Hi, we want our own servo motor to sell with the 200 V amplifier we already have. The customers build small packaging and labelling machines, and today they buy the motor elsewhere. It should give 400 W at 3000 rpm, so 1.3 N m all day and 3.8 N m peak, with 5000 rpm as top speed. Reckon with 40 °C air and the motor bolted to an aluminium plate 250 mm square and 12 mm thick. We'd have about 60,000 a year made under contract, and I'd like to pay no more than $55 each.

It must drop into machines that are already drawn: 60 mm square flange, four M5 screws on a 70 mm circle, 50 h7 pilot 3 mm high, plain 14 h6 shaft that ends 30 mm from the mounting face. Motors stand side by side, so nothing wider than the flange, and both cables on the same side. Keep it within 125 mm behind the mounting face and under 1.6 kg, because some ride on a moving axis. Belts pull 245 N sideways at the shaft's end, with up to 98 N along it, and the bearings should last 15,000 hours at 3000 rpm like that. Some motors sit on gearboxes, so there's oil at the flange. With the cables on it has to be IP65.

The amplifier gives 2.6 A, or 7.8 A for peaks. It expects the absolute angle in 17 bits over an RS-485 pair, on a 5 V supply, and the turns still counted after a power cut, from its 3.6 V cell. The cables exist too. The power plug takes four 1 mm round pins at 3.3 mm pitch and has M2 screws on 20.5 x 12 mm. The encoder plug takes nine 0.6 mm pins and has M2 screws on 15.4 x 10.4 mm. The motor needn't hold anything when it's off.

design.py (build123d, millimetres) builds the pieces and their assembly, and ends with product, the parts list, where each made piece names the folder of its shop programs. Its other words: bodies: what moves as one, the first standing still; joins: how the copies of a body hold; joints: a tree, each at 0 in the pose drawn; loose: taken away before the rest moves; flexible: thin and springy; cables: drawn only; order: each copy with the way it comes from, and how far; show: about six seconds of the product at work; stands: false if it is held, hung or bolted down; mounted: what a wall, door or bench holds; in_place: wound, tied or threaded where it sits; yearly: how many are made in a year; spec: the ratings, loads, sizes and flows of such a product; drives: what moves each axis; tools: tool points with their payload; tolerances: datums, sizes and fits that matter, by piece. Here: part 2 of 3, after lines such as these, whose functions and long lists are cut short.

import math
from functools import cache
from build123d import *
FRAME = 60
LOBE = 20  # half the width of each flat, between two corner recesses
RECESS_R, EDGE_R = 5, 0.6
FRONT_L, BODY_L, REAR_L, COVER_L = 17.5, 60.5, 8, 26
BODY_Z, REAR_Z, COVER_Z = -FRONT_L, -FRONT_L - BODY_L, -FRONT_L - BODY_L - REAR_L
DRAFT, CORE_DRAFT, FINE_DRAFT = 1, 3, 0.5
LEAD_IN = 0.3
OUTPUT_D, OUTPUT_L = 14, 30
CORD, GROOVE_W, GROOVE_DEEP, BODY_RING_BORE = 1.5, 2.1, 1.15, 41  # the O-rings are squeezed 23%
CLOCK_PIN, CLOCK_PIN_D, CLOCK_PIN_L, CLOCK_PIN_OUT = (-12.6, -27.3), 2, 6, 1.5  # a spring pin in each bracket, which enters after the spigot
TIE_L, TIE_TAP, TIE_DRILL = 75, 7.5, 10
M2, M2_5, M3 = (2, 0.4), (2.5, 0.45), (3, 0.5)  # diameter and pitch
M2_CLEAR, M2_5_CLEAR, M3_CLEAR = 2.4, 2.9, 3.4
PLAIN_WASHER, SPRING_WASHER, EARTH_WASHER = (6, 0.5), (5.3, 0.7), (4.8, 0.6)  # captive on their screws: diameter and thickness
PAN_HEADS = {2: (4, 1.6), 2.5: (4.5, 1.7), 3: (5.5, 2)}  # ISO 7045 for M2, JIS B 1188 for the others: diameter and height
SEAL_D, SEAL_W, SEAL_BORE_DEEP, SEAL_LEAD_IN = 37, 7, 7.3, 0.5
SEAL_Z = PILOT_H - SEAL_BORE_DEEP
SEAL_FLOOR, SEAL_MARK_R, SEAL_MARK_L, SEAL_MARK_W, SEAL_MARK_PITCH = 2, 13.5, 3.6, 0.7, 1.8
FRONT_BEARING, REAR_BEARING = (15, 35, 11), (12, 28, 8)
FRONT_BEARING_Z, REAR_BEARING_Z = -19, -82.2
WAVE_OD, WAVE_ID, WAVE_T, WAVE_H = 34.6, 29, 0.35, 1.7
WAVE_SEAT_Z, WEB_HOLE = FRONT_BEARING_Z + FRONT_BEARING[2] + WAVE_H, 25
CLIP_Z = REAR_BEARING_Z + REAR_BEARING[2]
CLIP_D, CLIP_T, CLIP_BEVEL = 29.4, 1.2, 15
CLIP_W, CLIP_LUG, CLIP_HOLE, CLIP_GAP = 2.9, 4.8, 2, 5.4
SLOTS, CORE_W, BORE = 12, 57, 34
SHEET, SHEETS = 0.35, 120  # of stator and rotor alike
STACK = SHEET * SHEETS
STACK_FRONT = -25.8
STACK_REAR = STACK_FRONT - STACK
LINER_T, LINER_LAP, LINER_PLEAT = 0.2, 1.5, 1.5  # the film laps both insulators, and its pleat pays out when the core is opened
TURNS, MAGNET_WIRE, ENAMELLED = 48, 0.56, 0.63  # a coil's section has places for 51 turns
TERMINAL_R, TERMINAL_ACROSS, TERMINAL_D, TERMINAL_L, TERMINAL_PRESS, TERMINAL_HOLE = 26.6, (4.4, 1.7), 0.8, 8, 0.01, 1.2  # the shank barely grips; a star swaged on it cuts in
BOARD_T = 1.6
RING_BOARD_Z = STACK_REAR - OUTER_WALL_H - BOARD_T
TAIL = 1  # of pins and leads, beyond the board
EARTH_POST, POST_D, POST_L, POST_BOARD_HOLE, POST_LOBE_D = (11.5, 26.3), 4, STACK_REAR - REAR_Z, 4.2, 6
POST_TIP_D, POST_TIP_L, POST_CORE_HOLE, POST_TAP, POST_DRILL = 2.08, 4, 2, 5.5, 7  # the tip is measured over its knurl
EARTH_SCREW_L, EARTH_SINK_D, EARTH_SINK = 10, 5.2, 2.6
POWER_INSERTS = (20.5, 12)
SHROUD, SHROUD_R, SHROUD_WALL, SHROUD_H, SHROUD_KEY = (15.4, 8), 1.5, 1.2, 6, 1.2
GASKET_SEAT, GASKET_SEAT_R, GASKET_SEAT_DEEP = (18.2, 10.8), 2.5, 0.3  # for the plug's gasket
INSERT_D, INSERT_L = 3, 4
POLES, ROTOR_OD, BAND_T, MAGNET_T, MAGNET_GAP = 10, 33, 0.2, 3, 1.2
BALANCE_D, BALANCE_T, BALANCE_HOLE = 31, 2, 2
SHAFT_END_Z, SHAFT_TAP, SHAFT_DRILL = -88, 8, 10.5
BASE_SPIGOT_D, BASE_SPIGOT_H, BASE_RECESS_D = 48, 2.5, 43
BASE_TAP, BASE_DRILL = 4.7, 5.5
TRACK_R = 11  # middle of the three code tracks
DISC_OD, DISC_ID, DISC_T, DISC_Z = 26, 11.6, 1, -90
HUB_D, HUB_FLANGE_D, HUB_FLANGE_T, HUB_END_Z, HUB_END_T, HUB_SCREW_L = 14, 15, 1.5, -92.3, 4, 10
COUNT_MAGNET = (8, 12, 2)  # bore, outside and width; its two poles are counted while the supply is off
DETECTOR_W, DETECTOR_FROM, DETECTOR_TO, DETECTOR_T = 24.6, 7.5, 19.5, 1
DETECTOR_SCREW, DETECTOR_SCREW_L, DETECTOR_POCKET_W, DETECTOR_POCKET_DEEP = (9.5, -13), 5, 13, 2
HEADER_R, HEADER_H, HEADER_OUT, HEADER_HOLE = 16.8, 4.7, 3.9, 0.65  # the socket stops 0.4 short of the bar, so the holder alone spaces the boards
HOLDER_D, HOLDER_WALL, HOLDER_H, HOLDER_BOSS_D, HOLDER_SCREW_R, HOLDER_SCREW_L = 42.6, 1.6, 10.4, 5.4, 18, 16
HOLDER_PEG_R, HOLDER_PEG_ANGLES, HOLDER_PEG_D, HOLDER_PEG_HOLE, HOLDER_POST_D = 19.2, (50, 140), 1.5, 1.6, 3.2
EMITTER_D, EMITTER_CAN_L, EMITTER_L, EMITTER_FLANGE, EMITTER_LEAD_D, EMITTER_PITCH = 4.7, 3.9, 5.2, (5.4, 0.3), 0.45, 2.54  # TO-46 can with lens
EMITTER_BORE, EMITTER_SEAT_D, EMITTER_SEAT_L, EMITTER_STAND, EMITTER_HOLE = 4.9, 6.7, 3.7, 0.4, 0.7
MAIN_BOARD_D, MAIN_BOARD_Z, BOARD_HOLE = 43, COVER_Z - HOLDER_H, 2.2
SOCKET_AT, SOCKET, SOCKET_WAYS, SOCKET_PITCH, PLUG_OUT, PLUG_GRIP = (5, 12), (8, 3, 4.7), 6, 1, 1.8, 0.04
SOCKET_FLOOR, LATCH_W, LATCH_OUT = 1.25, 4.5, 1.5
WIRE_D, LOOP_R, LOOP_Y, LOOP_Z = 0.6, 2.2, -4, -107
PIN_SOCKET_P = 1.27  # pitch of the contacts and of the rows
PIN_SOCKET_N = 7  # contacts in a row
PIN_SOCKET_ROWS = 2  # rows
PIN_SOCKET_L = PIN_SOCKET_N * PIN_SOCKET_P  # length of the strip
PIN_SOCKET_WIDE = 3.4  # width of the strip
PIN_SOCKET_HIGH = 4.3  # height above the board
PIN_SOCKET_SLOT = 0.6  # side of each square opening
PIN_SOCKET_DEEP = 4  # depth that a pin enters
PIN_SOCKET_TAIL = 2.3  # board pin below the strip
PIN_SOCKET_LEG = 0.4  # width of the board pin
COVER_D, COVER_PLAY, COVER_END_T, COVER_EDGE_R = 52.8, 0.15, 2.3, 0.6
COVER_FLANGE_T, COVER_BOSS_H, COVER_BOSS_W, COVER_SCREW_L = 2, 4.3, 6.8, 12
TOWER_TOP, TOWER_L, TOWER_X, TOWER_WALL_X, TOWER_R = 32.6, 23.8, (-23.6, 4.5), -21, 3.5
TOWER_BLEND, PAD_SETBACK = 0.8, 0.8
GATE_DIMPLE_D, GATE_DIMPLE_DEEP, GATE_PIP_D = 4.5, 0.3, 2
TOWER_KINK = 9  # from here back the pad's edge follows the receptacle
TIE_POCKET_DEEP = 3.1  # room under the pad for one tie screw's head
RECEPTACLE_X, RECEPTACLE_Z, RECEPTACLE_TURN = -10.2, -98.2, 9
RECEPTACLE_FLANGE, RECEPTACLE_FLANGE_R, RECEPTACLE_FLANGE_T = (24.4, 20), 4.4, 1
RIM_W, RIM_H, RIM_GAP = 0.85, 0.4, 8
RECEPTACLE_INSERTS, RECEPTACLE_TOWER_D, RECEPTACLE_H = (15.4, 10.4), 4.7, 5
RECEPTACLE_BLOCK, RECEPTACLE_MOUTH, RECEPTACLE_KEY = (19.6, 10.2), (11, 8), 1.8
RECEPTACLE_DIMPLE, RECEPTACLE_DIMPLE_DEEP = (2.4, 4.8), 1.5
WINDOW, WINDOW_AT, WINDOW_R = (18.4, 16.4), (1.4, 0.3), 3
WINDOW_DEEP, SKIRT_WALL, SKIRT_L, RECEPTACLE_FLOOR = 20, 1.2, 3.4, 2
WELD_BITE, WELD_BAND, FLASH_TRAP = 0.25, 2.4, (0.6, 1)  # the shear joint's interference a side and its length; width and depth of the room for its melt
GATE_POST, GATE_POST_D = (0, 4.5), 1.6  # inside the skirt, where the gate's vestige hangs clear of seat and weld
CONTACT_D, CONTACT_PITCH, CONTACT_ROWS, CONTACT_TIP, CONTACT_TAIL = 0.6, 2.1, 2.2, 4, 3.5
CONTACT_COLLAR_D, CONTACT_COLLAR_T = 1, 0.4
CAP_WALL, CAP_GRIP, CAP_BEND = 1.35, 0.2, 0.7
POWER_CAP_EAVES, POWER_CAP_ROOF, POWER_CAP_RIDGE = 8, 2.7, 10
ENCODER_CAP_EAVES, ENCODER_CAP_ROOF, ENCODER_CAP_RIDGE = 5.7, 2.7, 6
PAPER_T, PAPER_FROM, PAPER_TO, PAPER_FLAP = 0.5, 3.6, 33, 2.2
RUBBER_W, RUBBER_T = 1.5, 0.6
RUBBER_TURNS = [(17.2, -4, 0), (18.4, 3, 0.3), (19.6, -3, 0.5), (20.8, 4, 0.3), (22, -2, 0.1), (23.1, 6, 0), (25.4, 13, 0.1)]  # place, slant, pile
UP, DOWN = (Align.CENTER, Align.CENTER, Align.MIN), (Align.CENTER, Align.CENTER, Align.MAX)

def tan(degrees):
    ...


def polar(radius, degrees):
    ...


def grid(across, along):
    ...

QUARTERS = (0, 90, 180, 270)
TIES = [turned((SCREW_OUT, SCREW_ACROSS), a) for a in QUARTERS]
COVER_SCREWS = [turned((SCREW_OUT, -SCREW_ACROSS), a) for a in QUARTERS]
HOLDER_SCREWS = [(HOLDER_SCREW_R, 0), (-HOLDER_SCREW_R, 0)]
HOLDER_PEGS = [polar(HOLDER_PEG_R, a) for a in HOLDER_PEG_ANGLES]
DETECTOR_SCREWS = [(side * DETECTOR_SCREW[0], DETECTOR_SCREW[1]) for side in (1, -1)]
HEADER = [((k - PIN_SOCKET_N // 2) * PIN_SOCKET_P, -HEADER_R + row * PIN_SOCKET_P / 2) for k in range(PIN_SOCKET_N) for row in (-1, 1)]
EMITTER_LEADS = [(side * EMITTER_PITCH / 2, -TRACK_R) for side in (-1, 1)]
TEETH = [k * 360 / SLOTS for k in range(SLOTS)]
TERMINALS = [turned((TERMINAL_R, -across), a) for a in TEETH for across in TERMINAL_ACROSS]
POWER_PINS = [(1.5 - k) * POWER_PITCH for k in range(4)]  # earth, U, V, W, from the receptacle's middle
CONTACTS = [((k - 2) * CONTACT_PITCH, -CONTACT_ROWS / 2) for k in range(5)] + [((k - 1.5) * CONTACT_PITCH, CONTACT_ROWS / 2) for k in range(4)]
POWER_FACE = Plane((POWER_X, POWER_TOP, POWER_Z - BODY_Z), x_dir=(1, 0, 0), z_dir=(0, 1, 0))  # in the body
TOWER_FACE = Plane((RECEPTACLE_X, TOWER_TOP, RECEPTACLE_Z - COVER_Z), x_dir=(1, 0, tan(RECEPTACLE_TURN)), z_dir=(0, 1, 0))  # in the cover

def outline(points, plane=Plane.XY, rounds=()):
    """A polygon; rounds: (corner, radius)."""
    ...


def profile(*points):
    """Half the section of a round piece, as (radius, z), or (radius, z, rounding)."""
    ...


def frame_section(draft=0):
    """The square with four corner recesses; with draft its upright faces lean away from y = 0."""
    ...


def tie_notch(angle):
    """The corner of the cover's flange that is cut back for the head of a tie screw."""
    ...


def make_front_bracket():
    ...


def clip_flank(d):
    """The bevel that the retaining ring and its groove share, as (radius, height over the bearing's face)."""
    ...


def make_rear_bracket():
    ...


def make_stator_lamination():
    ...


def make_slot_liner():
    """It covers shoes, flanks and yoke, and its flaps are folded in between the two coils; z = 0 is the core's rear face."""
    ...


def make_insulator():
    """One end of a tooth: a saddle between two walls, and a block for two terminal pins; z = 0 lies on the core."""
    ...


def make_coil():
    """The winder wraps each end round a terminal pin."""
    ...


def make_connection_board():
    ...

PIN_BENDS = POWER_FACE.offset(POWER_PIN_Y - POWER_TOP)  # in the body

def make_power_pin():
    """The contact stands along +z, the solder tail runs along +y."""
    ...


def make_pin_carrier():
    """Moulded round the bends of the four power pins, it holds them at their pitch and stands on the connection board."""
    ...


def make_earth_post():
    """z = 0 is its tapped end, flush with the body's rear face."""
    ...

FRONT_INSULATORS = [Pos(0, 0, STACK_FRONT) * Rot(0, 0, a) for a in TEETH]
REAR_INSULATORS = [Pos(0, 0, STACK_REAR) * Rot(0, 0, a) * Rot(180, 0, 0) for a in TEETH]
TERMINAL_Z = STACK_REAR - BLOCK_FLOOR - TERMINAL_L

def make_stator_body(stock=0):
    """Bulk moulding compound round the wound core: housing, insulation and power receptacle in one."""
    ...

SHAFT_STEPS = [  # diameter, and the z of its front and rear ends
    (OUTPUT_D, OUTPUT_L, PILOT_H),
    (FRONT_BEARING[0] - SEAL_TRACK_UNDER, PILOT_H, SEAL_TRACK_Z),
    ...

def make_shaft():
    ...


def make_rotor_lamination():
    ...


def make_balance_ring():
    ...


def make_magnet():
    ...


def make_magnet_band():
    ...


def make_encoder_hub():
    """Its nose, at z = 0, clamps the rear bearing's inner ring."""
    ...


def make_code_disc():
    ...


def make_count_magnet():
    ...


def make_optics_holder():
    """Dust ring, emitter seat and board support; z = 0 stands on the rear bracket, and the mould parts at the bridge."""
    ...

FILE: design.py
# Both encoder boards have their top sides toward the rear, so their x runs against the motor's.


def detector_outline():
    with BuildSketch() as sketch:
        with Locations((0, -DETECTOR_FROM - DETECTOR_W / 2)):
            Rectangle(DETECTOR_W, DETECTOR_W)
        Circle(DETECTOR_TO, mode=Mode.INTERSECT)
        fillet(sketch.vertices(), 1)
    return sketch.sketch


def make_detector_board():
    with BuildPart() as board:
        extrude(detector_outline(), DETECTOR_T)
        for places, d in ((DETECTOR_SCREWS, M2_CLEAR), (HEADER, HEADER_HOLE)):  # play to set the sensor under the tracks
            with Locations(*places):
                Cylinder(d / 2, DETECTOR_T, align=UP, mode=Mode.SUBTRACT)
    return board.part


def make_encoder_board():
    with BuildPart() as board:
        Cylinder(MAIN_BOARD_D / 2, BOARD_T, align=UP)
        for places, d in ((HOLDER_SCREWS, BOARD_HOLE), ([(-x, y) for x, y in HOLDER_PEGS], HOLDER_PEG_HOLE), (HEADER, HEADER_HOLE), (EMITTER_LEADS, EMITTER_HOLE)):
            with Locations(*places):
                Cylinder(d / 2, BOARD_T, align=UP, mode=Mode.SUBTRACT)
    return board.part


def cover_room():
    bore, lean, deep = (BASE_SPIGOT_D + COVER_PLAY) / 2, tan(FINE_DRAFT), COVER_L - COVER_END_T
    rebate, floor = BASE_SPIGOT_D / 2 + GROOVE_W, (bore - deep * lean, -deep)
    return outline([(0, 0), (rebate, 0), (rebate, -GROOVE_DEEP), (bore + LEAD_IN, -GROOVE_DEEP), (bore, -GROOVE_DEEP - LEAD_IN), floor, (0, -deep)], Plane.XZ, [(floor, 1)])


def window_section(wider=0):
    """Seen from inside the cover, on a plane that looks down from the pad."""
    with BuildSketch(Plane.XY.rotated((180, 0, 0))) as sketch:
        with Locations((WINDOW_AT[0], -WINDOW_AT[1])):
            RectangleRounded(*[v + 2 * wider for v in WINDOW], WINDOW_R + wider)
    return sketch.sketch


def cover_window():
    """The slide's way down through the pad into the cup, with the weld's flash trap round its mouth."""
    window, trap = TOWER_FACE * window_section(), TOWER_FACE * window_section(FLASH_TRAP[0])
    with BuildPart() as slide:
        extrude(window, WINDOW_DEEP, taper=FINE_DRAFT)
        extrude(trap, FLASH_TRAP[1])
    return slide.part


def make_encoder_cover():
    """z = 0 seats on the rear bracket. The mould opens along z; a slide forms the pad above the flat, and the window."""
    half, radius, (left, right), lean = FRAME / 2, COVER_D / 2, TOWER_X, tan(DRAFT)
    plan = [(right, 0), (right - TOWER_L * lean, TOWER_L), (left + (TOWER_L - TOWER_KINK) * tan(RECEPTACLE_TURN), TOWER_L), (left, TOWER_KINK), (left, 0)]
    rear_rounds = [(plan[1], TOWER_R), (plan[2], 1.5)]
    level = Plane((0, half, 0), x_dir=(1, 0, 0), z_dir=(0, 1, 0))
    overhang, window = TOWER_WALL_X - left, cover_window()
    pad = [(right, PAD_SETBACK), *plan[1:-1], (left, PAD_SETBACK)]
    with BuildPart() as tower:
        extrude(outline(plan, level, rear_rounds), -LOBE)
        under = [(TOWER_WALL_X, 0), (TOWER_WALL_X, half - overhang), (left - 1, half + 1), (-FRAME, half + 1), (-FRAME, 0)]
        loft([outline(under), outline([(x + TOWER_L * lean, y) for x, y in under], Plane.XY.offset(-TOWER_L))], ruled=True, mode=Mode.SUBTRACT)
        extrude(outline(pad, level, rear_rounds + [(pad[0], TOWER_R), (pad[4], 1.5)]), TOWER_TOP - half, taper=DRAFT)
    rim = (radius - COVER_L * tan(FINE_DRAFT), -COVER_L, COVER_EDGE_R)
    with BuildPart() as cup:
        revolve(profile((0, 0), (radius, 0), rim, (0, -COVER_L)))
        add(tower.part)
        fillet(cup.edges(Select.NEW), TOWER_BLEND)
    with BuildPart() as bosses:
        with BuildSketch(Plane.XY.rotated((180, 0, 0))):
            with PolarLocations(0, 4):
                with Locations((LOBE, LOBE - COVER_BOSS_W)):
                    Rectangle(half - LOBE + 1, COVER_BOSS_W + 1, align=Align.MIN)
        extrude(amount=COVER_BOSS_H, taper=DRAFT)
        with Locations((0, 0, -COVER_FLANGE_T)):
            Box(2 * FRAME, 2 * FRAME, 2 * COVER_FLANGE_T, align=UP)
    with BuildPart() as cover:
        extrude(-frame_section(), COVER_BOSS_H, taper=DRAFT)
        add(bosses.part, mode=Mode.INTERSECT)
        revolve(profile((0, 0), (radius + 1, 0), (radius + 1, -COVER_FLANGE_T), (radius - COVER_FLANGE_T * tan(FINE_DRAFT), -COVER_FLANGE_T, EDGE_R), rim, (0, -COVER_L)))
        add(cup.part)
        for angle in QUARTERS:
            extrude(-tie_notch(angle), TIE_POCKET_DEEP, taper=CORE_DRAFT, mode=Mode.SUBTRACT)
        revolve(cover_room(), mode=Mode.SUBTRACT)
        add(window, mode=Mode.SUBTRACT)
        with BuildSketch(Plane.XY.offset(-COVER_L)):  # the gate's mark lies sunk in the middle of the end
            Circle(GATE_DIMPLE_D / 2)
            Circle(GATE_PIP_D / 2, mode=Mode.SUBTRACT)
        extrude(amount=GATE_DIMPLE_DEEP, mode=Mode.SUBTRACT)
        with Locations(*COVER_SCREWS):
            Cone(M3_CLEAR / 2, M3_CLEAR / 2 + COVER_BOSS_H * lean, COVER_BOSS_H, align=DOWN, mode=Mode.SUBTRACT)
    return cover.part


CONTACT_SECTION = [(0, CONTACT_TIP), (CONTACT_D / 4, CONTACT_TIP), (CONTACT_D / 2, CONTACT_TIP - CONTACT_D / 2), (CONTACT_D / 2, CONTACT_COLLAR_T / 2),
                   (CONTACT_COLLAR_D / 2, CONTACT_COLLAR_T / 2), (CONTACT_COLLAR_D / 2, -CONTACT_COLLAR_T / 2), (CONTACT_D / 2, -CONTACT_COLLAR_T / 2),
                   (CONTACT_D / 2, -CONTACT_TAIL), (0, -CONTACT_TAIL)]


def make_encoder_contact():
    with BuildPart() as contact:
        revolve(profile(*CONTACT_SECTION))
    return contact.part


def make_encoder_receptacle(welded=True):
    """z = 0 lies on the cover's pad. Contacts and inserts are moulded in.

    As moulded, a band round the skirt is wider than the window; welding shears it 1.4 mm in, and its melt fills the flash trap.
    """
    wider, length = FLASH_TRAP if welded else (WELD_BITE, WELD_BAND)
    skirt, band = window_section(), window_section(wider)
    top = Plane.XY.offset(RECEPTACLE_H).rotated((180, 0, 0))
    floor = RECEPTACLE_FLANGE_T
    with BuildPart() as receptacle:
        with BuildSketch():
            RectangleRounded(*RECEPTACLE_FLANGE, RECEPTACLE_FLANGE_R)
        extrude(amount=floor)
        with BuildSketch(Plane.XY.offset(floor)):  # the rim round the plug's gasket, open at both sides to drain
            RectangleRounded(*RECEPTACLE_FLANGE, RECEPTACLE_FLANGE_R)
            RectangleRounded(*[v - 2 * RIM_W for v in RECEPTACLE_FLANGE], RECEPTACLE_FLANGE_R - RIM_W, mode=Mode.SUBTRACT)
            Rectangle(RIM_GAP, FRAME, mode=Mode.SUBTRACT)
        extrude(amount=RIM_H)
        with BuildSketch(Plane.XY.offset(floor)):
            RectangleRounded(*RECEPTACLE_BLOCK, 0.5)
            with Locations(*grid(*RECEPTACLE_INSERTS)):
                Circle(RECEPTACLE_TOWER_D / 2)
        extrude(amount=RECEPTACLE_H - floor, taper=FINE_DRAFT)
        with BuildSketch(top):
            RectangleRounded(*RECEPTACLE_MOUTH, 0.5)
            with Locations((-RECEPTACLE_MOUTH[0] / 2, -RECEPTACLE_MOUTH[1] / 2)):  # the key
                Rectangle(2 * RECEPTACLE_KEY, 2 * RECEPTACLE_KEY, mode=Mode.SUBTRACT)
        extrude(amount=RECEPTACLE_H - floor, taper=FINE_DRAFT, mode=Mode.SUBTRACT)
        with BuildSketch(top):
            with GridLocations(RECEPTACLE_INSERTS[0], 0, 2, 1):
                Rectangle(*RECEPTACLE_DIMPLE)
        extrude(amount=RECEPTACLE_DIMPLE_DEEP, taper=DRAFT, mode=Mode.SUBTRACT)
        extrude(skirt, SKIRT_L, taper=FINE_DRAFT)
        chamfer(receptacle.edges().group_by(Axis.Z)[0], LEAD_IN)
        extrude(band, length)
        with BuildSketch(Plane.XY.offset(-SKIRT_L)):
            with Locations(WINDOW_AT):
                RectangleRounded(*[v - 2 * SKIRT_WALL for v in WINDOW], WINDOW_R - SKIRT_WALL)
        extrude(amount=SKIRT_L + floor - RECEPTACLE_FLOOR, taper=DRAFT, mode=Mode.SUBTRACT)
        with BuildSketch(Plane.XY.offset(-SKIRT_L)):
            with Locations(GATE_POST):
                Circle(GATE_POST_D / 2)
        extrude(amount=SKIRT_L, taper=-CORE_DRAFT)
        with Locations(*[(x, y, RECEPTACLE_H) for x, y in grid(*RECEPTACLE_INSERTS)]):
            Cylinder(INSERT_D / 2, INSERT_L, align=DOWN, mode=Mode.SUBTRACT)
        with Locations(*CONTACTS):
            add(make_encoder_contact(), mode=Mode.SUBTRACT)
    return receptacle.part


# Packing


def shipping_cap(size, radius, eaves, roof, ridge):
    """A soft hood with a hipped roof, a little tighter than the receptacle that it covers."""
    def hood(wall):
        length, width, r = (size[0] + 2 * (wall - CAP_GRIP), size[1] + 2 * (wall - CAP_GRIP), radius + wall - CAP_GRIP)
        wall_h, bend = eaves - CAP_WALL - CAP_BEND / 2, CAP_BEND + wall
        shoulder = [(wall_h + rise, wall_h * tan(FINE_DRAFT) + bend - reach) for reach, rise in (polar(bend, a) for a in range(0, 61, 15))]
        with BuildPart() as solid:
            for z, inset in [(0, 0), *shoulder]:
                with BuildSketch(Plane.XY.offset(z)):
                    RectangleRounded(length - 2 * inset, width - 2 * inset, r - inset)
            with BuildSketch(Plane.XY.offset(eaves + roof - CAP_WALL + wall)):
                RectangleRounded(ridge, 0.6, 0.25)
            loft(ruled=True)
        return solid.part

    outside, inside = hood(CAP_WALL), hood(0)
    with BuildPart() as cap:
        add(outside)
        add(inside, mode=Mode.SUBTRACT)
    return cap.part


def make_power_cap():
    return shipping_cap(SHROUD, SHROUD_R, POWER_CAP_EAVES, POWER_CAP_ROOF, POWER_CAP_RIDGE)


def make_encoder_cap():
    return shipping_cap([v + RECEPTACLE_TOWER_D for v in RECEPTACLE_INSERTS], RECEPTACLE_TOWER_D / 2, ENCODER_CAP_EAVES, ENCODER_CAP_ROOF, ENCODER_CAP_RIDGE)


def make_shaft_paper():
    """Anti-rust paper: its mouth is pinched hollow, and the last corner of the sheet stands off."""
    r = OUTPUT_D / 2
    with BuildPart() as paper:
        revolve(profile((r, PAPER_FROM), (r + PAPER_T, PAPER_FROM), (r + PAPER_T, PAPER_TO), (r, PAPER_TO)))
        with Locations(Pos(0, 0, PAPER_TO + 2 * r - 2) * Rot(90, 0, 0)):
            Cylinder(2 * r, 4 * r, mode=Mode.SUBTRACT)
        flap = Plane((-r - PAPER_T, 0, 0), x_dir=(0, -1, 0), z_dir=(-1, 0, 0)).shift_origin((-r - PAPER_T, 0, OUTPUT_L)).rotated((0, 0, -25))
        extrude(outline([(0, 1), (0, -5.5), (2 * PAPER_FLAP, 0), (2 * PAPER_FLAP, 1)], flap), -PAPER_T)
    return paper.part


def make_rubber_band():
    r = OUTPUT_D / 2 + PAPER_T
    turns = []
    for z, slant, pile in RUBBER_TURNS:
        with BuildPart() as turn:
            Cylinder(r + RUBBER_T + pile, OUTPUT_L, align=UP)
            with Locations(Location((0, 0, z), (0, -slant, 0))):
                Box(4 * r, 4 * r, RUBBER_W, mode=Mode.INTERSECT)
        turns.append(turn.part)
    with BuildPart() as band:
        add(turns)
        Cylinder(r, OUTPUT_L, align=UP, mode=Mode.SUBTRACT)
    return band.part


# Bought parts


def ball_track(bore, outside, width, play=0):
    with BuildSketch(Plane.XZ) as sketch:
        with Locations(((bore + outside) / 4, width / 2)):
            Circle(0.14 * (outside - bore) + play)
    return sketch.sketch


def make_inner_ring(bore, outside, width):
    with BuildPart() as ring:
        Cylinder(bore / 2 + 0.16 * (outside - bore), width, align=UP)
        Cylinder(bore / 2, width, align=UP, mode=Mode.SUBTRACT)
        chamfer(ring.edges().filter_by(GeomType.CIRCLE).group_by(SortBy.RADIUS)[0], LEAD_IN)
        revolve(ball_track(bore, outside, width, 0.02), mode=Mode.SUBTRACT)
    return ring.part


def make_outer_ring(bore, outside, width):
    """Ring, seals and the row of balls are drawn as one."""
    inner, lip, r, c = bore / 2 + 0.16 * (outside - bore) + 0.25, outside / 2 - 0.12 * (outside - bore), outside / 2, LEAD_IN
    with BuildPart() as ring:
        revolve(profile((inner, c), (lip, c), (lip, 0), (r - c, 0), (r, c), (r, width - c), (r - c, width), (lip, width), (lip, width - c), (inner, width - c)))
        revolve(ball_track(bore, outside, width))
    return ring.part

def make_retaining_ring():
    """As fitted; z = 0 bears on the bearing. It thins toward its lugs."""
    outer = CLIP_D / 2
    reach, across = outer - CLIP_LUG + CLIP_HOLE, CLIP_GAP / 2 + CLIP_HOLE
    turn = math.degrees(math.asin(across / reach))
    with BuildPart() as ring:
        with BuildSketch():
            Circle(outer + CLIP_W)
            with Locations((0, -0.2 * CLIP_W)):
                Circle(outer - 0.8 * CLIP_W, mode=Mode.SUBTRACT)
            with Locations(Rot(0, 0, turn) * Pos(-CLIP_GAP / 4, -outer)):
                Rectangle(2 * CLIP_HOLE + CLIP_GAP / 2, 2 * CLIP_LUG)
            mirror(about=Plane.YZ)
            Rectangle(CLIP_GAP, 2 * outer, align=(Align.CENTER, Align.MAX), mode=Mode.SUBTRACT)
            with Locations(*[polar(reach, side * turn - 90) for side in (-1, 1)]):
                Circle(CLIP_HOLE / 2, mode=Mode.SUBTRACT)
        extrude(amount=CLIP_T)
        revolve(profile((0, 0), (outer, 0), clip_flank(CLIP_D), clip_flank(REAR_BEARING[1]), (0, CLIP_T)), mode=Mode.INTERSECT)
    return ring.part


def make_clocking_pin():
    """Slotted spring pin, as fitted."""
    wall, taper, slot = 0.4, 0.45, 0.24
    with BuildPart() as pin:
        Cylinder(CLOCK_PIN_D / 2, CLOCK_PIN_L, align=UP)
        chamfer(pin.edges().filter_by(GeomType.CIRCLE), taper, wall / 2)
        Cylinder(CLOCK_PIN_D / 2 - wall, CLOCK_PIN_L, align=UP, mode=Mode.SUBTRACT)
        Box(slot, CLOCK_PIN_D, CLOCK_PIN_L, align=(Align.CENTER, Align.MAX, Align.MIN), mode=Mode.SUBTRACT)
    return pin.part


def make_terminal_pin():
    with BuildPart() as pin:
        Cylinder(TERMINAL_D / 2, TERMINAL_L, align=UP)
        chamfer(pin.edges().filter_by(GeomType.CIRCLE), TERMINAL_D / 4)
    return pin.part


def make_wave_washer():
    wave = (WAVE_H - WAVE_T) / 2
    rims = [Edge.make_spline([(*polar(d / 2, a), wave + wave * math.cos(math.radians(3 * a))) for a in range(0, 360, 10)], periodic=True) for d in (WAVE_ID, WAVE_OD)]
    with BuildPart() as washer:
        extrude(Face.make_surface_from_curves(*rims), WAVE_T, dir=(0, 0, 1))
    return washer.part


def seal_case_section():
    r, floor = SEAL_D / 2, SEAL_FLOOR - 0.3
    return profile((r - 7.3, floor - 0.7), (r - 0.9, floor - 0.7), (r - 0.9, SEAL_W - 1), (r - 1.6, SEAL_W - 1), (r - 1.6, floor), (r - 7.3, floor))


def make_oil_seal_case():
    with BuildPart() as case:
        revolve(seal_case_section())
    return case.part


def make_oil_seal():
    """As fitted: squeezed to its bore, with the lip spread to the shaft."""
    shaft, r, w = SHAFT_STEPS[1][0] / 2, SEAL_D / 2, SEAL_W
    with BuildPart() as seal:
        revolve(profile((r - 0.5, 0), (r, 0.7), (r, w - 0.7), (r - 0.5, w), (r - 2.2, w), (r - 2.5, w - 0.3), (r - 2.5, SEAL_FLOOR), (shaft + 2.3, SEAL_FLOOR),
                        (shaft + 2.1, 3.6), (shaft + 2.1, 5), (shaft + 3, 5.4), (shaft + 3, 6.2), (shaft + 1.1, 6.2), (shaft, 5.1), (shaft, 4.8), (shaft + 1.3, 2), (shaft + 1.5, 0)))
        with BuildSketch(Plane.XZ):  # garter spring
            with Locations((shaft + 2.5, 4.4)):
                Circle(0.55)
        revolve()
        revolve(seal_case_section(), mode=Mode.SUBTRACT)
        with BuildSketch(Plane.XY.offset(SEAL_FLOOR)):  # the case lies bare where its mould held it
            with PolarLocations(SEAL_MARK_R, 6):
                with GridLocations(0, SEAL_MARK_PITCH, 1, 2):
                    Rectangle(SEAL_MARK_L, SEAL_MARK_W)
        extrude(amount=-0.3, mode=Mode.SUBTRACT)
    return seal.part


def make_o_ring(bore):
    """As sold, before it is squeezed; z = 0 is its middle."""
    with BuildPart() as ring:
        with BuildSketch(Plane.XZ):
            with Locations(((bore + CORD) / 2, 0)):
                Circle(CORD / 2)
        revolve()
    return ring.part


def make_pan_screw(thread, length, washers=()):
    """Cross-recessed pan head with its captive washers; z = 0 bears on the work."""
    d, (head_d, head_h), seat = thread[0], PAN_HEADS[thread[0]], 0
    with BuildPart() as screw:
        for across, thick in washers:
            with Locations((0, 0, seat)):
                Cylinder(across / 2, thick, align=UP)
            seat += thick
        with Locations((0, 0, seat)):
            Cylinder(head_d / 2, head_h, align=UP)
            fillet(screw.edges().sort_by(Axis.Z)[-1], 0.6 * head_h)
            Cylinder(d / 2, length, align=DOWN)
        chamfer(screw.edges().sort_by(Axis.Z)[0], 0.12 * d)
        for plane in (Plane.XZ, Plane.YZ):
            top = seat + head_h
            extrude(outline([(-d / 2, top), (-d / 6, top - 0.6 * head_h), (d / 6, top - 0.6 * head_h), (d / 2, top)], plane), d / 9, both=True, mode=Mode.SUBTRACT)
    return screw.part


def make_hub_screw():
    d, head_d, key = M3[0], 5.5, 2.5
    with BuildPart() as screw:
        Cylinder(head_d / 2, d, align=UP)
        Cylinder(d / 2, HUB_SCREW_L, align=DOWN)
        with BuildSketch(Plane.XY.offset(d)):
            RegularPolygon(key / 2, 6, major_radius=False)
        extrude(amount=-d / 2, mode=Mode.SUBTRACT)
    return screw.part


def make_insert():
    with BuildPart() as insert:
        Cylinder(INSERT_D / 2, INSERT_L, align=DOWN)
        Cylinder(M2[0] / 2, INSERT_L, align=DOWN, mode=Mode.SUBTRACT)
    return insert.part


def make_emitter():
    """z = 0 is the back of its flange."""
    lens = EMITTER_D / 2 - 0.4
    with BuildPart() as emitter:
        Cylinder(lens, EMITTER_L, align=UP)
        fillet(emitter.edges().sort_by(Axis.Z)[-1], EMITTER_L - EMITTER_CAN_L + 0.3)
        Cylinder(EMITTER_D / 2, EMITTER_CAN_L, align=UP)
        Cylinder(EMITTER_FLANGE[0] / 2, EMITTER_FLANGE[1], align=UP)
        with GridLocations(EMITTER_PITCH, 0, 2, 1):
            Cylinder(EMITTER_LEAD_D / 2, EMITTER_STAND + BOARD_T + TAIL, align=DOWN)
    return emitter.part


def make_board_header():
    """z = 0 is the detector board's top."""
    with BuildPart() as header:
        with Locations((0, -HEADER_R)):
            Box(PIN_SOCKET_L, PIN_SOCKET_WIDE, HEADER_H, align=UP)
        with Locations(*[(x, y, -PIN_SOCKET_TAIL) for x, y in HEADER]):
            Box(PIN_SOCKET_LEG, PIN_SOCKET_LEG, PIN_SOCKET_TAIL + HEADER_H + HEADER_OUT, align=UP)
    return header.part


def make_pin_socket_strip():
    places = [(-k * PIN_SOCKET_P, (n - (PIN_SOCKET_N - 1) / 2) * PIN_SOCKET_P) for k in range(PIN_SOCKET_ROWS) for n in range(PIN_SOCKET_N)]
    with BuildPart() as strip:
        with Locations((-(PIN_SOCKET_ROWS - 1) * PIN_SOCKET_P / 2, 0, PIN_SOCKET_HIGH / 2)):
            Box(PIN_SOCKET_WIDE, PIN_SOCKET_L, PIN_SOCKET_HIGH)
        with BuildSketch(Plane.XY.offset(PIN_SOCKET_HIGH)):
            with Locations(*places):
                Rectangle(PIN_SOCKET_SLOT, PIN_SOCKET_SLOT)
        extrude(amount=-PIN_SOCKET_DEEP, mode=Mode.SUBTRACT)
        with BuildSketch(Plane.XY.offset(PIN_SOCKET_HIGH)):
            with Locations(*places):
                Rectangle(1.5 * PIN_SOCKET_SLOT, 1.5 * PIN_SOCKET_SLOT)
        extrude(amount=-0.3 * PIN_SOCKET_SLOT, taper=45, mode=Mode.SUBTRACT)  # leads the pin in
    return strip.part


def make_pin_socket_contacts():
    places = [(-k * PIN_SOCKET_P, (n - (PIN_SOCKET_N - 1) / 2) * PIN_SOCKET_P, 0) for k in range(PIN_SOCKET_ROWS) for n in range(PIN_SOCKET_N)]
    with BuildPart() as contacts:
        with Locations(*places):
            Box(0.25, PIN_SOCKET_LEG, PIN_SOCKET_TAIL, align=(Align.CENTER, Align.CENTER, Align.MAX))  # the springs inside aren't drawn
    return contacts.part


def plug_section(grip=0):
    with BuildSketch() as sketch:
        Rectangle(SOCKET[0] - 1.4 + grip, SOCKET[1] - 1.1 + grip)
        with GridLocations(SOCKET[0] - 1.4, 0, 2, 1):  # keys
            Rectangle(0.6, 0.8, align=(Align.CENTER, Align.MIN))
    return sketch.sketch


def make_harness_socket():
    with BuildPart() as socket:
        Box(*SOCKET, align=UP)
        with Locations((0, (SOCKET[1] + LATCH_OUT) / 2)):  # the hood over the plug's latch
            Box(LATCH_W, LATCH_OUT, SOCKET[2], align=UP)
        extrude(Pos(0, 0, SOCKET_FLOOR) * plug_section(), SOCKET[2], mode=Mode.SUBTRACT)
    return socket.part


def make_harness_plug():
    """z = 0 is the socket's top."""
    with BuildPart() as plug:
        extrude(plug_section(PLUG_GRIP), SOCKET_FLOOR - SOCKET[2])
        Box(*SOCKET[:2], PLUG_OUT, align=UP)
        with Locations((0, (SOCKET[1] + LATCH_OUT) / 2)):  # the latch's thumb pad
            Box(LATCH_W - 1, LATCH_OUT, PLUG_OUT, align=UP)
    return plug.part


# The motor lies on a flat, shaft toward +x, connectors up.
MOTOR = Location(Plane((0, 0, FRAME / 2), x_dir=(0, 1, 0), z_dir=(1, 0, 0)))


def at(z, x=0, y=0, turn=0):
    return MOTOR * Pos(x, y, z) * Rot(0, 0, turn)


def from_rear(z, x=0, y=0):
    return at(z, x, y) * Rot(0, 180, 0)


POWER_PAD, RECEPTACLE = at(BODY_Z) * POWER_FACE.location, at(COVER_Z) * TOWER_FACE.location
CARRIER_PLACE = at(BODY_Z) * PIN_BENDS.location
SOCKET_PLACE = from_rear(MAIN_BOARD_Z) * Pos(*SOCKET_AT, BOARD_T)
BOARD_SOCKET_PLACE = at(MAIN_BOARD_Z, 0, PIN_SOCKET_P / 2 - HEADER_R, turn=90)

if __name__ == "__main__":
    stator_lamination, rotor_lamination = make_stator_lamination(), make_rotor_lamination()
    slot_liner, insulator, coil, magnet, balance_ring = make_slot_liner(), make_insulator(), make_coil(), make_magnet(), make_balance_ring()
    power_pin, terminal_pin, clocking_pin = make_power_pin(), make_terminal_pin(), make_clocking_pin()
    contact, insert, body_o_ring = make_encoder_contact(), make_insert(), make_o_ring(BODY_RING_BORE)
    tie_screw, cover_screw = make_pan_screw(M3, TIE_L, [SPRING_WASHER]), make_pan_screw(M3, COVER_SCREW_L, [PLAIN_WASHER, SPRING_WASHER])
    detector_screw, board_screw = make_pan_screw(M2, DETECTOR_SCREW_L), make_pan_screw(M2, HOLDER_SCREW_L)
    assembly = Compound(children=[
        at(0) * make_front_bracket(),  # Front bracket-1
        at(BODY_Z) * make_stator_body(),  # Stator body-1
        at(REAR_Z) * make_rear_bracket(),  # Rear bracket-1
        at(COVER_Z) * make_encoder_cover(),  # Encoder cover-1
        *[at(STACK_REAR + k * SHEET) * stator_lamination for k in range(SHEETS)],  # Stator lamination
        *[at(STACK_REAR, turn=a) * slot_liner for a in TEETH],  # Slot liner
        *[MOTOR * place * insulator for place in FRONT_INSULATORS + REAR_INSULATORS],  # Tooth insulator
        *[at(TERMINAL_Z, *p) * terminal_pin for p in TERMINALS],  # Terminal pin
        *[at(STACK_REAR, turn=a) * coil for a in TEETH],  # Coil
        at(RING_BOARD_Z) * make_connection_board(),  # Connection board-1
        *[CARRIER_PLACE * Pos(x, 0) * power_pin for x in POWER_PINS],  # Power pin
        CARRIER_PLACE * make_pin_carrier(),  # Pin carrier-1
        at(REAR_Z, *EARTH_POST) * make_earth_post(),  # Earth post-1
        from_rear(COVER_Z + EARTH_SINK, *EARTH_POST) * make_pan_screw(M2_5, EARTH_SCREW_L, [EARTH_WASHER]),  # Earth screw-1
        *[at(z, *CLOCK_PIN) * clocking_pin for z in (BODY_Z - CLOCK_PIN_OUT, REAR_Z + CLOCK_PIN_OUT - CLOCK_PIN_L)],  # Clocking pin
        *[POWER_PAD * Pos(p) * insert for p in grid(*POWER_INSERTS)],  # Power insert
        at(0) * make_shaft(),  # Shaft-1
        *[at(z) * balance_ring for z in (STACK_FRONT, STACK_REAR - BALANCE_T)],  # Balance ring
        *[at(STACK_FRONT - (k + 1) * SHEET) * rotor_lamination for k in range(SHEETS)],  # Rotor lamination
        *[at(STACK_REAR, turn=k * 360 / POLES) * magnet for k in range(POLES)],  # Rotor magnet
        at(STACK_REAR) * make_magnet_band(),  # Rotor band-1
        at(FRONT_BEARING_Z) * make_inner_ring(*FRONT_BEARING),  # Front bearing inner-1
        at(FRONT_BEARING_Z) * make_outer_ring(*FRONT_BEARING),  # Front bearing outer-1
        at(REAR_BEARING_Z) * make_inner_ring(*REAR_BEARING),  # Rear bearing inner-1
        at(REAR_BEARING_Z) * make_outer_ring(*REAR_BEARING),  # Rear bearing outer-1
        at(WAVE_SEAT_Z - WAVE_H) * make_wave_washer(),  # Wave washer-1
        at(CLIP_Z) * make_retaining_ring(),  # Retaining ring-1
        at(SEAL_Z) * make_oil_seal(),  # Oil seal-1
        at(SEAL_Z) * make_oil_seal_case(),  # Oil seal case-1
        *[at(z) * body_o_ring for z in (BODY_Z - GROOVE_DEEP / 2, REAR_Z + GROOVE_DEEP / 2)],  # Body O-ring
        at(COVER_Z - GROOVE_DEEP / 2) * make_o_ring(BASE_SPIGOT_D),  # Cover O-ring-1
        *[from_rear(COVER_Z, *p) * tie_screw for p in TIES],  # Tie screw
        *[from_rear(COVER_Z - COVER_BOSS_H, *p) * cover_screw for p in COVER_SCREWS],  # Cover screw
        at(REAR_BEARING_Z) * make_encoder_hub(),  # Encoder hub-1
        at(DISC_Z) * make_code_disc(),  # Encoder disc-1
        at(HUB_END_Z) * make_count_magnet(),  # Count magnet-1
        from_rear(HUB_END_Z) * make_hub_screw(),  # Hub screw, thread lock-1
        from_rear(COVER_Z) * make_detector_board(),  # Detector board-1
        *[from_rear(COVER_Z - DETECTOR_T, *p) * detector_screw for p in DETECTOR_SCREWS],  # Detector screw, thread lock
        from_rear(COVER_Z - DETECTOR_T) * make_board_header(),  # Board header-1
        at(COVER_Z) * make_optics_holder(),  # Optics holder-1
        at(MAIN_BOARD_Z + EMITTER_STAND, 0, -TRACK_R) * make_emitter(),  # Emitter-1
        from_rear(MAIN_BOARD_Z) * make_encoder_board(),  # Encoder board-1
        BOARD_SOCKET_PLACE * make_pin_socket_strip(),  # Board socket-1
        BOARD_SOCKET_PLACE * make_pin_socket_contacts(),  # Board socket contacts-1
        *[from_rear(MAIN_BOARD_Z - BOARD_T, *p) * board_screw for p in HOLDER_SCREWS],  # Board screw, thread lock
        SOCKET_PLACE * make_harness_socket(),  # Harness socket-1
        SOCKET_PLACE * Pos(0, 0, SOCKET[2]) * make_harness_plug(),  # Harness plug-1
        RECEPTACLE * make_encoder_receptacle(),  # Encoder receptacle-1
        *[RECEPTACLE * Pos(p) * contact for p in CONTACTS],  # Encoder contact
        *[RECEPTACLE * Pos(x, y, RECEPTACLE_H) * insert for x, y in grid(*RECEPTACLE_INSERTS)],  # Receptacle insert
        POWER_PAD * Pos(0, 0, -GASKET_SEAT_DEEP) * make_power_cap(),  # Power cap-1
        RECEPTACLE * Pos(0, 0, RECEPTACLE_FLANGE_T) * make_encoder_cap(),  # Encoder cap-1
        at(0) * make_shaft_paper(),  # Shaft paper-1
        at(0) * make_rubber_band(),  # Rubber band-1
    ])


def copies(name, count):
    return [f"{name}-{k + 1}" for k in range(count)]


def point(place):
    return [round(v, 2) for v in place.position]


def way(x, y, z):
    return [round(v, 3) for v in (at(z, x, y).position - MOTOR.position).normalized()]


def harness_wire(k, colour):
    """From a contact's tail through the window, round a service loop behind the encoder board, into way k + 1 of the plug."""
    plug = MOTOR.inverse() * SOCKET_PLACE * Pos((k - (SOCKET_WAYS - 1) / 2) * SOCKET_PITCH, 0, SOCKET[2] + PLUG_OUT)
    (x, y, z), radius = plug.position, LOOP_R + (SOCKET_WAYS - 1 - k) * SOCKET_PITCH
    down, turn = x - 2 * radius, z - LOOP_Z
    stations = [(RECEPTACLE * Pos(*sorted(CONTACTS)[k], -CONTACT_TAIL), way(0, -1, 0)), (at(z, down + SOCKET_PITCH, MAIN_BOARD_D / 2 - 2), way(-0.2, -1, -0.8)),
                (at(LOOP_Z, down, y - 2), way(0, -1, 0)), (at(LOOP_Z, down, LOOP_Y), way(0, -1, 0)), (at(LOOP_Z, x - radius, LOOP_Y - radius), way(1, 0, 0)),
                (at(LOOP_Z, x, LOOP_Y), way(0, 1, 0)), (at(LOOP_Z, x, y - turn), way(0, 1, 0)), (MOTOR * plug, way(0, 0, 1))]
    return {"d": WIRE_D, "finish": f"{colour} plastic", "through": [["stator", point(place), heading] for place, heading in stations]}


def made(folder, material, finish, **more):
    return {"folder": folder, "material": material, "finish": finish, **more}


def screw(name, thread, length, grams, seat=0):
    return {"bought": name, "material": "steel", "finish": "zinc steel", "grams": grams,
            "threads": [{"male": True, "d": thread[0], "pitch": thread[1], "from": [0, 0, 0], "to": [0, 0, seat - length]}]}


def o_ring(bore):
    return {"bought": f"ORING {bore}x{CORD}", "material": "rubber FKM"}  # the rear bracket runs too hot for nitrile


def tapped(thread, places, start, end):
    return [{"male": False, "d": thread[0], "pitch": thread[1], "from": [x, y, start], "to": [x, y, end]} for x, y in places]


def shaft_seat(step):
    d, front, rear = SHAFT_STEPS[step]
    return [0, round(d / 2, 3), (front + rear) / 2]


def put(names, side, travel):
    return {"put": [names] if isinstance(names, str) else names, "from": side, "travel": travel}


FRONT, REAR, TOP = [1, 0, 0], [-1, 0, 0], [0, 0, 1]
STATOR_CORE, ROTOR_CORE = copies("Stator lamination", SHEETS), copies("Rotor lamination", SHEETS)
COILS, LINERS, MAGNETS = copies("Coil", SLOTS), copies("Slot liner", SLOTS), copies("Rotor magnet", POLES)
INSULATORS, TERMINAL_PINS, CONTACT_PINS = copies("Tooth insulator", 2 * SLOTS), copies("Terminal pin", 2 * SLOTS), copies("Power pin", len(POWER_PINS))
MOULDED_IN = [*STATOR_CORE, *LINERS, *INSULATORS, *TERMINAL_PINS, *COILS, "Connection board-1", *CONTACT_PINS, "Pin carrier-1", "Earth post-1", *copies("Power insert", 4)]
RECEPTACLE_PARTS = copies("Encoder contact", len(CONTACTS)) + copies("Receptacle insert", 4)
BRASS_INSERT = {"bought": "INSERT M2x4", "finish": "brass"}
BOARD_SOCKET = f"pin header, female 2x{PIN_SOCKET_N}, 1.27 mm pitch, 4.3 mm high"
OIL_SEAL = "rotary shaft seal 15 x 37 x 7, NBR, with garter spring"

product = {
    "name": "AC servo motor, 400 W, 3000 rpm, 60 mm frame",
    "yearly": 60000,
    "pieces": {
        "Front bracket": made("front_bracket", "aluminium A380", "aluminium", threads=tapped(M3, TIES, BODY_Z, BODY_Z + TIE_TAP)),
        "Stator body": made("stator_body", "bakelite", "#2b2b2c plastic"),
        "Rear bracket": made("rear_bracket", "aluminium A380", "#18181a paint",
                             threads=tapped(M3, COVER_SCREWS, -REAR_L, 0) + tapped(M2, HOLDER_SCREWS + DETECTOR_SCREWS, -REAR_L, BASE_TAP - REAR_L)),
        "Encoder cover": made("encoder_cover", "PBT-GF30 V0", "#1b1b1e plastic"),
        "Stator lamination": made("stator_lamination", "electrical steel M270-35A", "steel"),
        "Slot liner": {"bought": f"polyester slot insulation film {LINER_T} mm, on the roll, class F", "material": "PET", "finish": "white plastic", "grams": 0.5, "flexible": True},
        "Tooth insulator": made("insulator", "PPS-GF40", "#d8cfb4 plastic"),
        "Terminal pin": {"bought": f"bobbin terminal pin {TERMINAL_D} x {TERMINAL_L}, with star swage, tinned", "material": "phosphor bronze", "finish": "tin", "grams": 0.035},
        "Coil": {"bought": f"enamelled copper winding wire {MAGNET_WIRE} mm, grade 2, class 155, {TURNS} turns", "material": "copper", "finish": "copper", "grams": 12},
        "Connection board": made("connection_board", "FR4", "green"),
        "Power pin": made("power_pin", "brass C260", "gold"),
        "Pin carrier": made("pin_carrier", "PPS-GF40", "#d8cfb4 plastic"),
        "Earth post": made("earth_post", "brass C260", "tin", threads=tapped(M2_5, [(0, 0)], 0, POST_TAP)),
        "Earth screw": screw(f"pan head screw M2.5 x {EARTH_SCREW_L} with captive spring washer", M2_5, EARTH_SCREW_L, 0.5, EARTH_WASHER[1]),
        "Clocking pin": {"bought": f"slotted spring pin ISO 8752 {CLOCK_PIN_D} x {CLOCK_PIN_L}", "material": "spring steel", "finish": "zinc steel", "grams": 0.09, "flexible": True},
        "Power insert": BRASS_INSERT,
        "Shaft": made("shaft", "steel C45", "bright steel", threads=tapped(M3, [(0, 0)], SHAFT_END_Z, SHAFT_END_Z + SHAFT_TAP)),
        "Balance ring": made("balance_ring", "brass C260", "brass"),
        "Rotor lamination": made("rotor_lamination", "electrical steel M270-35A", "steel"),
        "Rotor magnet": {"bought": f"NdFeB N42SH arc magnet {STACK:g} x 9 x {MAGNET_T}, nickel plated", "material": "neodymium iron boron", "finish": "nickel", "grams": 7.6},
        "Rotor band": {"bought": "resin-impregnated glass-fibre banding tape 0.2 mm", "material": "glass fibre", "finish": "#c9c08a plastic", "grams": 1.6},
        "Front bearing inner": {"bought": "BEARING 6202"},  # both bearings are ordered sealed, with C3 clearance for their k5 seats and grease for 150 C
        "Front bearing outer": {"bought": "BEARING 6202"},
        "Rear bearing inner": {"bought": "BEARING 6001"},
        "Rear bearing outer": {"bought": "BEARING 6001"},
        "Wave washer": {"bought": f"wave spring washer for bearing 6202, {WAVE_OD} x {WAVE_ID} x {WAVE_T}, 40 N", "material": "spring steel", "finish": "bright steel", "grams": 0.77, "flexible": True},
        "Retaining ring": {"bought": f"bevelled internal retaining ring (circlip) {REAR_BEARING[1]} x {CLIP_T}", "material": "spring steel", "finish": "blackened steel", "grams": 1.8, "flexible": True},
        "Oil seal": {"bought": OIL_SEAL, "material": "rubber NBR", "finish": "black rubber", "grams": 3.8},
        "Oil seal case": {"bought": OIL_SEAL, "material": "steel", "finish": "zinc steel", "grams": 5.7},
        "Body O-ring": o_ring(BODY_RING_BORE),
        "Cover O-ring": o_ring(BASE_SPIGOT_D),
        "Tie screw": screw(f"pan head screw M3 x {TIE_L}, class 8.8, with captive spring washer", M3, TIE_L, 4.2, SPRING_WASHER[1]),
        "Cover screw": screw(f"pan head screw M3 x {COVER_SCREW_L} with captive spring washer and plain washer", M3, COVER_SCREW_L, 1.2, SPRING_WASHER[1] + PLAIN_WASHER[1]),
        "Encoder hub": made("encoder_hub", "aluminium 6061-T6", "aluminium"),
        "Encoder disc": {"bought": "glass code disc 26 x 11.6 x 1, three nonius tracks of 256, 255 and 240", "material": "glass", "finish": "clear", "grams": 1.1},
        "Count magnet": {"bought": "SmCo ring magnet {1} x {0} x {2}, magnetised across its diameter, 250 C".format(*COUNT_MAGNET), "material": "samarium cobalt", "finish": "nickel", "grams": 1.05},
        "Hub screw, thread lock": {"bought": f"ISO4762 M3x{HUB_SCREW_L}"},
        "Detector board": made("detector_board", "FR4", "green"),
        "Detector screw, thread lock": {"bought": f"ISO7045 M2x{DETECTOR_SCREW_L}"},
        "Board header": {"bought": f"stacking pin header 2 x {PIN_SOCKET_N}, 1.27 mm pitch, {HEADER_H} mm high", "material": "PA6 and brass", "finish": "black plastic", "grams": 0.4},
        "Board socket": {"bought": BOARD_SOCKET, "material": "pbt, glass-filled", "finish": "black plastic", "grams": 0.1},
        "Board socket contacts": {"bought": BOARD_SOCKET, "material": "phosphor bronze, gold flash", "finish": "gold", "grams": 0.034},
        "Optics holder": made("optics_holder", "PPS-GF40", "black plastic"),
        "Emitter": {"bought": "infrared encoder emitter, TO-46 can with lens, 850 nm, 50 mA, 125 C", "material": "steel and glass", "finish": "nickel", "grams": 0.3},
        "Encoder board": made("encoder_board", "FR4", "green"),
        "Board screw, thread lock": {"bought": f"ISO7045 M2x{HOLDER_SCREW_L}"},
        "Harness socket": {"bought": "Molex Pico-Clasp socket 501331-0607, 6 ways, 1 A, 105 C", "material": "PA6", "finish": "white plastic", "grams": 0.15},
        "Harness plug": {"bought": "Molex Pico-Clasp plug 501330-0600, 6 ways, keyed, with latch", "material": "PBT", "finish": "white plastic", "grams": 0.1},
        "Encoder receptacle": made("encoder_receptacle", "PBT-GF30 V0", "#222226 plastic", set=True),
        "Encoder contact": made("encoder_contact", "brass C260", "gold"),
        "Receptacle insert": BRASS_INSERT,
        "Power cap": made("power_cap", "TPE", "#0a0a0e plastic"),
        "Encoder cap": made("encoder_cap", "TPE", "#0a0a0e plastic"),
        "Shaft paper": {"bought": "anti-rust kraft paper, 30 mm roll", "material": "paper", "finish": "#8a6a44 paint", "grams": 0.3, "flexible": True},
        "Rubber band": {"bought": "rubber band, size 16", "material": "rubber NR", "finish": "#a8680e plastic", "grams": 0.3},
    },
    "bodies": {
        "stator": ["Front bracket-1"],
        "rotor": ["Shaft-1", *copies("Balance ring", 2), *ROTOR_CORE, *MAGNETS, "Rotor band-1", "Front bearing inner-1", "Rear bearing inner-1", "Encoder hub-1", "Encoder disc-1", "Count magnet-1", "Hub screw, thread lock-1"],
        "power cap": ["Power cap-1"],
        "encoder cap": ["Encoder cap-1"],
        "shaft wrap": ["Shaft paper-1", "Rubber band-1"],
    },
    "joins": [
        *[[a, b, "weld"] for a, b in zip(STATOR_CORE, STATOR_CORE[1:])],  # laser seams along the closing cut and the notches
        *[["Stator body-1", name, "overmould"] for name in MOULDED_IN],
        *[["Pin carrier-1", name, "overmould"] for name in CONTACT_PINS],
        *[[name, INSULATORS[SLOTS + k // 2], "press"] for k, name in enumerate(TERMINAL_PINS)],
        *[[name, COILS[k // 2], "solder"] for k, name in enumerate(TERMINAL_PINS)],
        *[[name, "Connection board-1", "solder"] for name in TERMINAL_PINS + CONTACT_PINS + ["Earth post-1"]],
        ["Earth post-1", STATOR_CORE[1], "press"],
        ["Clocking pin-1", "Front bracket-1", "press"], ["Clocking pin-2", "Rear bracket-1", "press"],
        *[[name, "Shaft-1", "press"] for name in ROTOR_CORE + copies("Balance ring", 2) + ["Front bearing inner-1", "Rear bearing inner-1"]],
        *[[name, ring, "glue"] for name in MAGNETS for ring in copies("Balance ring", 2)],
        *[["Rotor band-1", name, "glue"] for name in MAGNETS],
        ["Oil seal-1", "Front bracket-1", "press"],
        ["Encoder disc-1", "Encoder hub-1", "glue"], ["Count magnet-1", "Encoder hub-1", "glue"],
        ["Board header-1", "Detector board-1", "solder"], ["Board socket contacts-1", "Encoder board-1", "solder"],
        ["Emitter-1", "Encoder board-1", "solder"], ["Harness socket-1", "Encoder board-1", "solder"],
        ["Harness plug-1", "Harness socket-1", "press"],
        *[["Encoder receptacle-1", name, "overmould"] for name in RECEPTACLE_PARTS],
        ["Encoder receptacle-1", "Encoder cover-1", "weld"],  # ultrasonic, a shear joint round the skirt
        ["Rubber band-1", "Shaft paper-1", "tie"],
    ],
    "joints": [
        {"name": "shaft", "type": "hinge", "on": "stator", "moves": "rotor", "at": point(at(0)), "axis": FRONT},
        {"name": "power cap", "type": "slide", "on": "stator", "moves": "power cap", "at": point(POWER_PAD), "axis": TOP, "range": [0, 25], "loose": True},
        {"name": "encoder cap", "type": "slide", "on": "stator", "moves": "encoder cap", "at": point(RECEPTACLE), "axis": TOP, "range": [0, 25], "loose": True},
        {"name": "shaft wrap", "type": "slide", "on": "rotor", "moves": "shaft wrap", "at": point(at(OUTPUT_L / 2)), "axis": FRONT, "range": [0, 40], "loose": True},
    ],
    # The rated torque holds up to 3000 rpm; the top speed is 5000 rpm.
    # At 400 W on a 250 x 250 x 12 aluminium plate in air of 40 C, the winding comes to about 115 C, the rear bracket to 105 and the encoder board to 90.
    "drives": [{"joint": "shaft", "by": ["Stator body-1", "Rotor band-1"], "rated": 1.3, "peak": 3.8, "speed": 30000, "brake": False}],
    "tools": [{"on": "Shaft-1", "at": point(at(OUTPUT_L)), "payload_kg": 25}],
    # The servo amplifier stands in its own cabinet, with the overload trip, the forced stop and the dynamic brake; the wiring ends at the two receptacles.
    # Motor rail: the amplifier's inverter, 200 V class, 2.6 A rated and 7.8 A peak -> power pins U, V, W (1 mm brass) -> connection board -> twelve coils in star.
    # Earth: first power pin -> connection board -> earth post -> core, and by the earth screw -> rear bracket -> tie screws -> front bracket; all their seats are bare.
    # Encoder rail: the amplifier's 5 V, 0.15 A at most -> receptacle -> harness ways 1 and 2 -> encoder board -> 3.3 V regulator, emitter (regulated, 22 mA at most), header -> detector board.
    # Backup rail: the amplifier's 3.6 V cell, some 20 uA -> way 3 -> 3 V regulator -> two magnetic latches and the turn counter, which go on counting while the 5 V is off.
    # Position: RS-485 pair on ways 4 and 5 to the amplifier's encoder input; way 6 takes the shield to the frame. There is no brake and no fan.
    "cables": [harness_wire(k, colour) for k, colour in enumerate(("red", "black", "orange", "blue", "white", "green"))],

    "order": [
        {"group": "power pins", "steps": [{"put": CONTACT_PINS}, put("Pin carrier-1", TOP, 15)]},
        {"group": "stator", "steps": [
            {"put": STATOR_CORE[:1]},
            *[put(name, FRONT, 5) for name in STATOR_CORE[1:]],
            put(LINERS, FRONT, 50),
            put(INSULATORS[:SLOTS], FRONT, 10),
            put(INSULATORS[SLOTS:], REAR, 10),
            put(TERMINAL_PINS, REAR, 10),
            {"put": COILS, "in_place": "wound"},  # with the core opened flat on its hinges; the flaps are then folded in and the core is closed and welded
            put("Earth post-1", REAR, 15),
            put("Connection board-1", REAR, 15),
            put("@power pins", FRONT, 5),
            put(copies("Power insert", 4), TOP, 10),
            put("Stator body-1", TOP, 70),
            put("Body O-ring-1", FRONT, 5),
            put("Body O-ring-2", REAR, 5),
        ]},
        {"group": "rotor", "steps": [
            {"put": ["Shaft-1"]},
            *[put(name, REAR, 70) for name in ["Balance ring-1", *ROTOR_CORE]],
            *[put(name, [0, *polar(1, k * 360 / POLES)], 10) for k, name in enumerate(MAGNETS)],
            put("Balance ring-2", REAR, 30),
            {"put": ["Rotor band-1"], "in_place": "wound"},
            put(["Front bearing inner-1", "Front bearing outer-1"], FRONT, 55),  # after balancing; pressed by its inner ring, with the shaft's rear shoulder on the anvil
        ]},
        {"group": "cover", "steps": [
            {"put": RECEPTACLE_PARTS},
            put("Encoder receptacle-1", TOP, 15),
            put("Encoder cover-1", [0, 0, -1], 15),
        ]},
        {"group": "front end", "steps": [{"put": ["Front bracket-1"]}, put("Clocking pin-1", REAR, 10), put("Wave washer-1", REAR, 20)]},
        {"put": ["Rear bracket-1"]},
        put("Clocking pin-2", FRONT, 10),
        put(["Rear bearing inner-1", "Rear bearing outer-1"], FRONT, 15),
        put("Retaining ring-1", FRONT, 10),
        put("@stator", FRONT, 15),
        put("Earth screw-1", REAR, 20),  # 0.4 N m
        put("@rotor", FRONT, 80),  # guided at both ends against the magnets' pull; a tube backs the rear inner ring through the bracket's hole
        put("@front end", FRONT, 55),
        put(copies("Tie screw", 4), REAR, 80),  # 0.7 N m, crosswise
        put(["Oil seal-1", "Oil seal case-1"], FRONT, 40),
        {"group": "detector", "steps": [{"put": ["Detector board-1"]}, put("Board header-1", REAR, 10)]},
        put("@detector", REAR, 15),
        put("Encoder hub-1", REAR, 25),
        put("Hub screw, thread lock-1", REAR, 20),  # 1 N m
        put("Encoder disc-1", REAR, 10),  # centred while the shaft turns
        put("Count magnet-1", REAR, 10),
        put(copies("Detector screw, thread lock", 2), REAR, 20),  # driven beside the disc, once a test lamp and a test plug on the header have set the sensor by its signals
        put("Optics holder-1", REAR, 20),
        {"group": "main board", "steps": [
            {"put": ["Encoder board-1"]},
            put("Harness socket-1", REAR, 10),
            put(["Board socket-1", "Board socket contacts-1"], FRONT, 10),
            put("Emitter-1", FRONT, 10),
        ]},
        put("@main board", REAR, 15),
        put(copies("Board screw, thread lock", 2), REAR, 25),
        put("Harness plug-1", REAR, 10),
        put("Cover O-ring-1", REAR, 25),
        put("@cover", REAR, 30),
        put(copies("Cover screw", 4), REAR, 35),  # 0.3 N m
        put(["Power cap-1", "Encoder cap-1"], TOP, 15),
        {"put": ["Shaft paper-1"], "in_place": "wound"},
        {"put": ["Rubber band-1"], "in_place": "wound"},
    ],
    "show": [
        {"move": {"power cap": 25, "encoder cap": 25}, "seconds": 0.8},
        {"move": {"shaft": 90}, "seconds": 0.6},
        {"move": {"shaft": -180}, "seconds": 0.8},
        {"move": {"shaft": 720}, "seconds": 1.8},
        {"move": {"shaft wrap": 40}, "seconds": 0.8},
        {"move": {"shaft": 2160}, "seconds": 1.4, "steady": True},
    ],
    "stands": False,
    "mounted": ["Front bracket-1"],
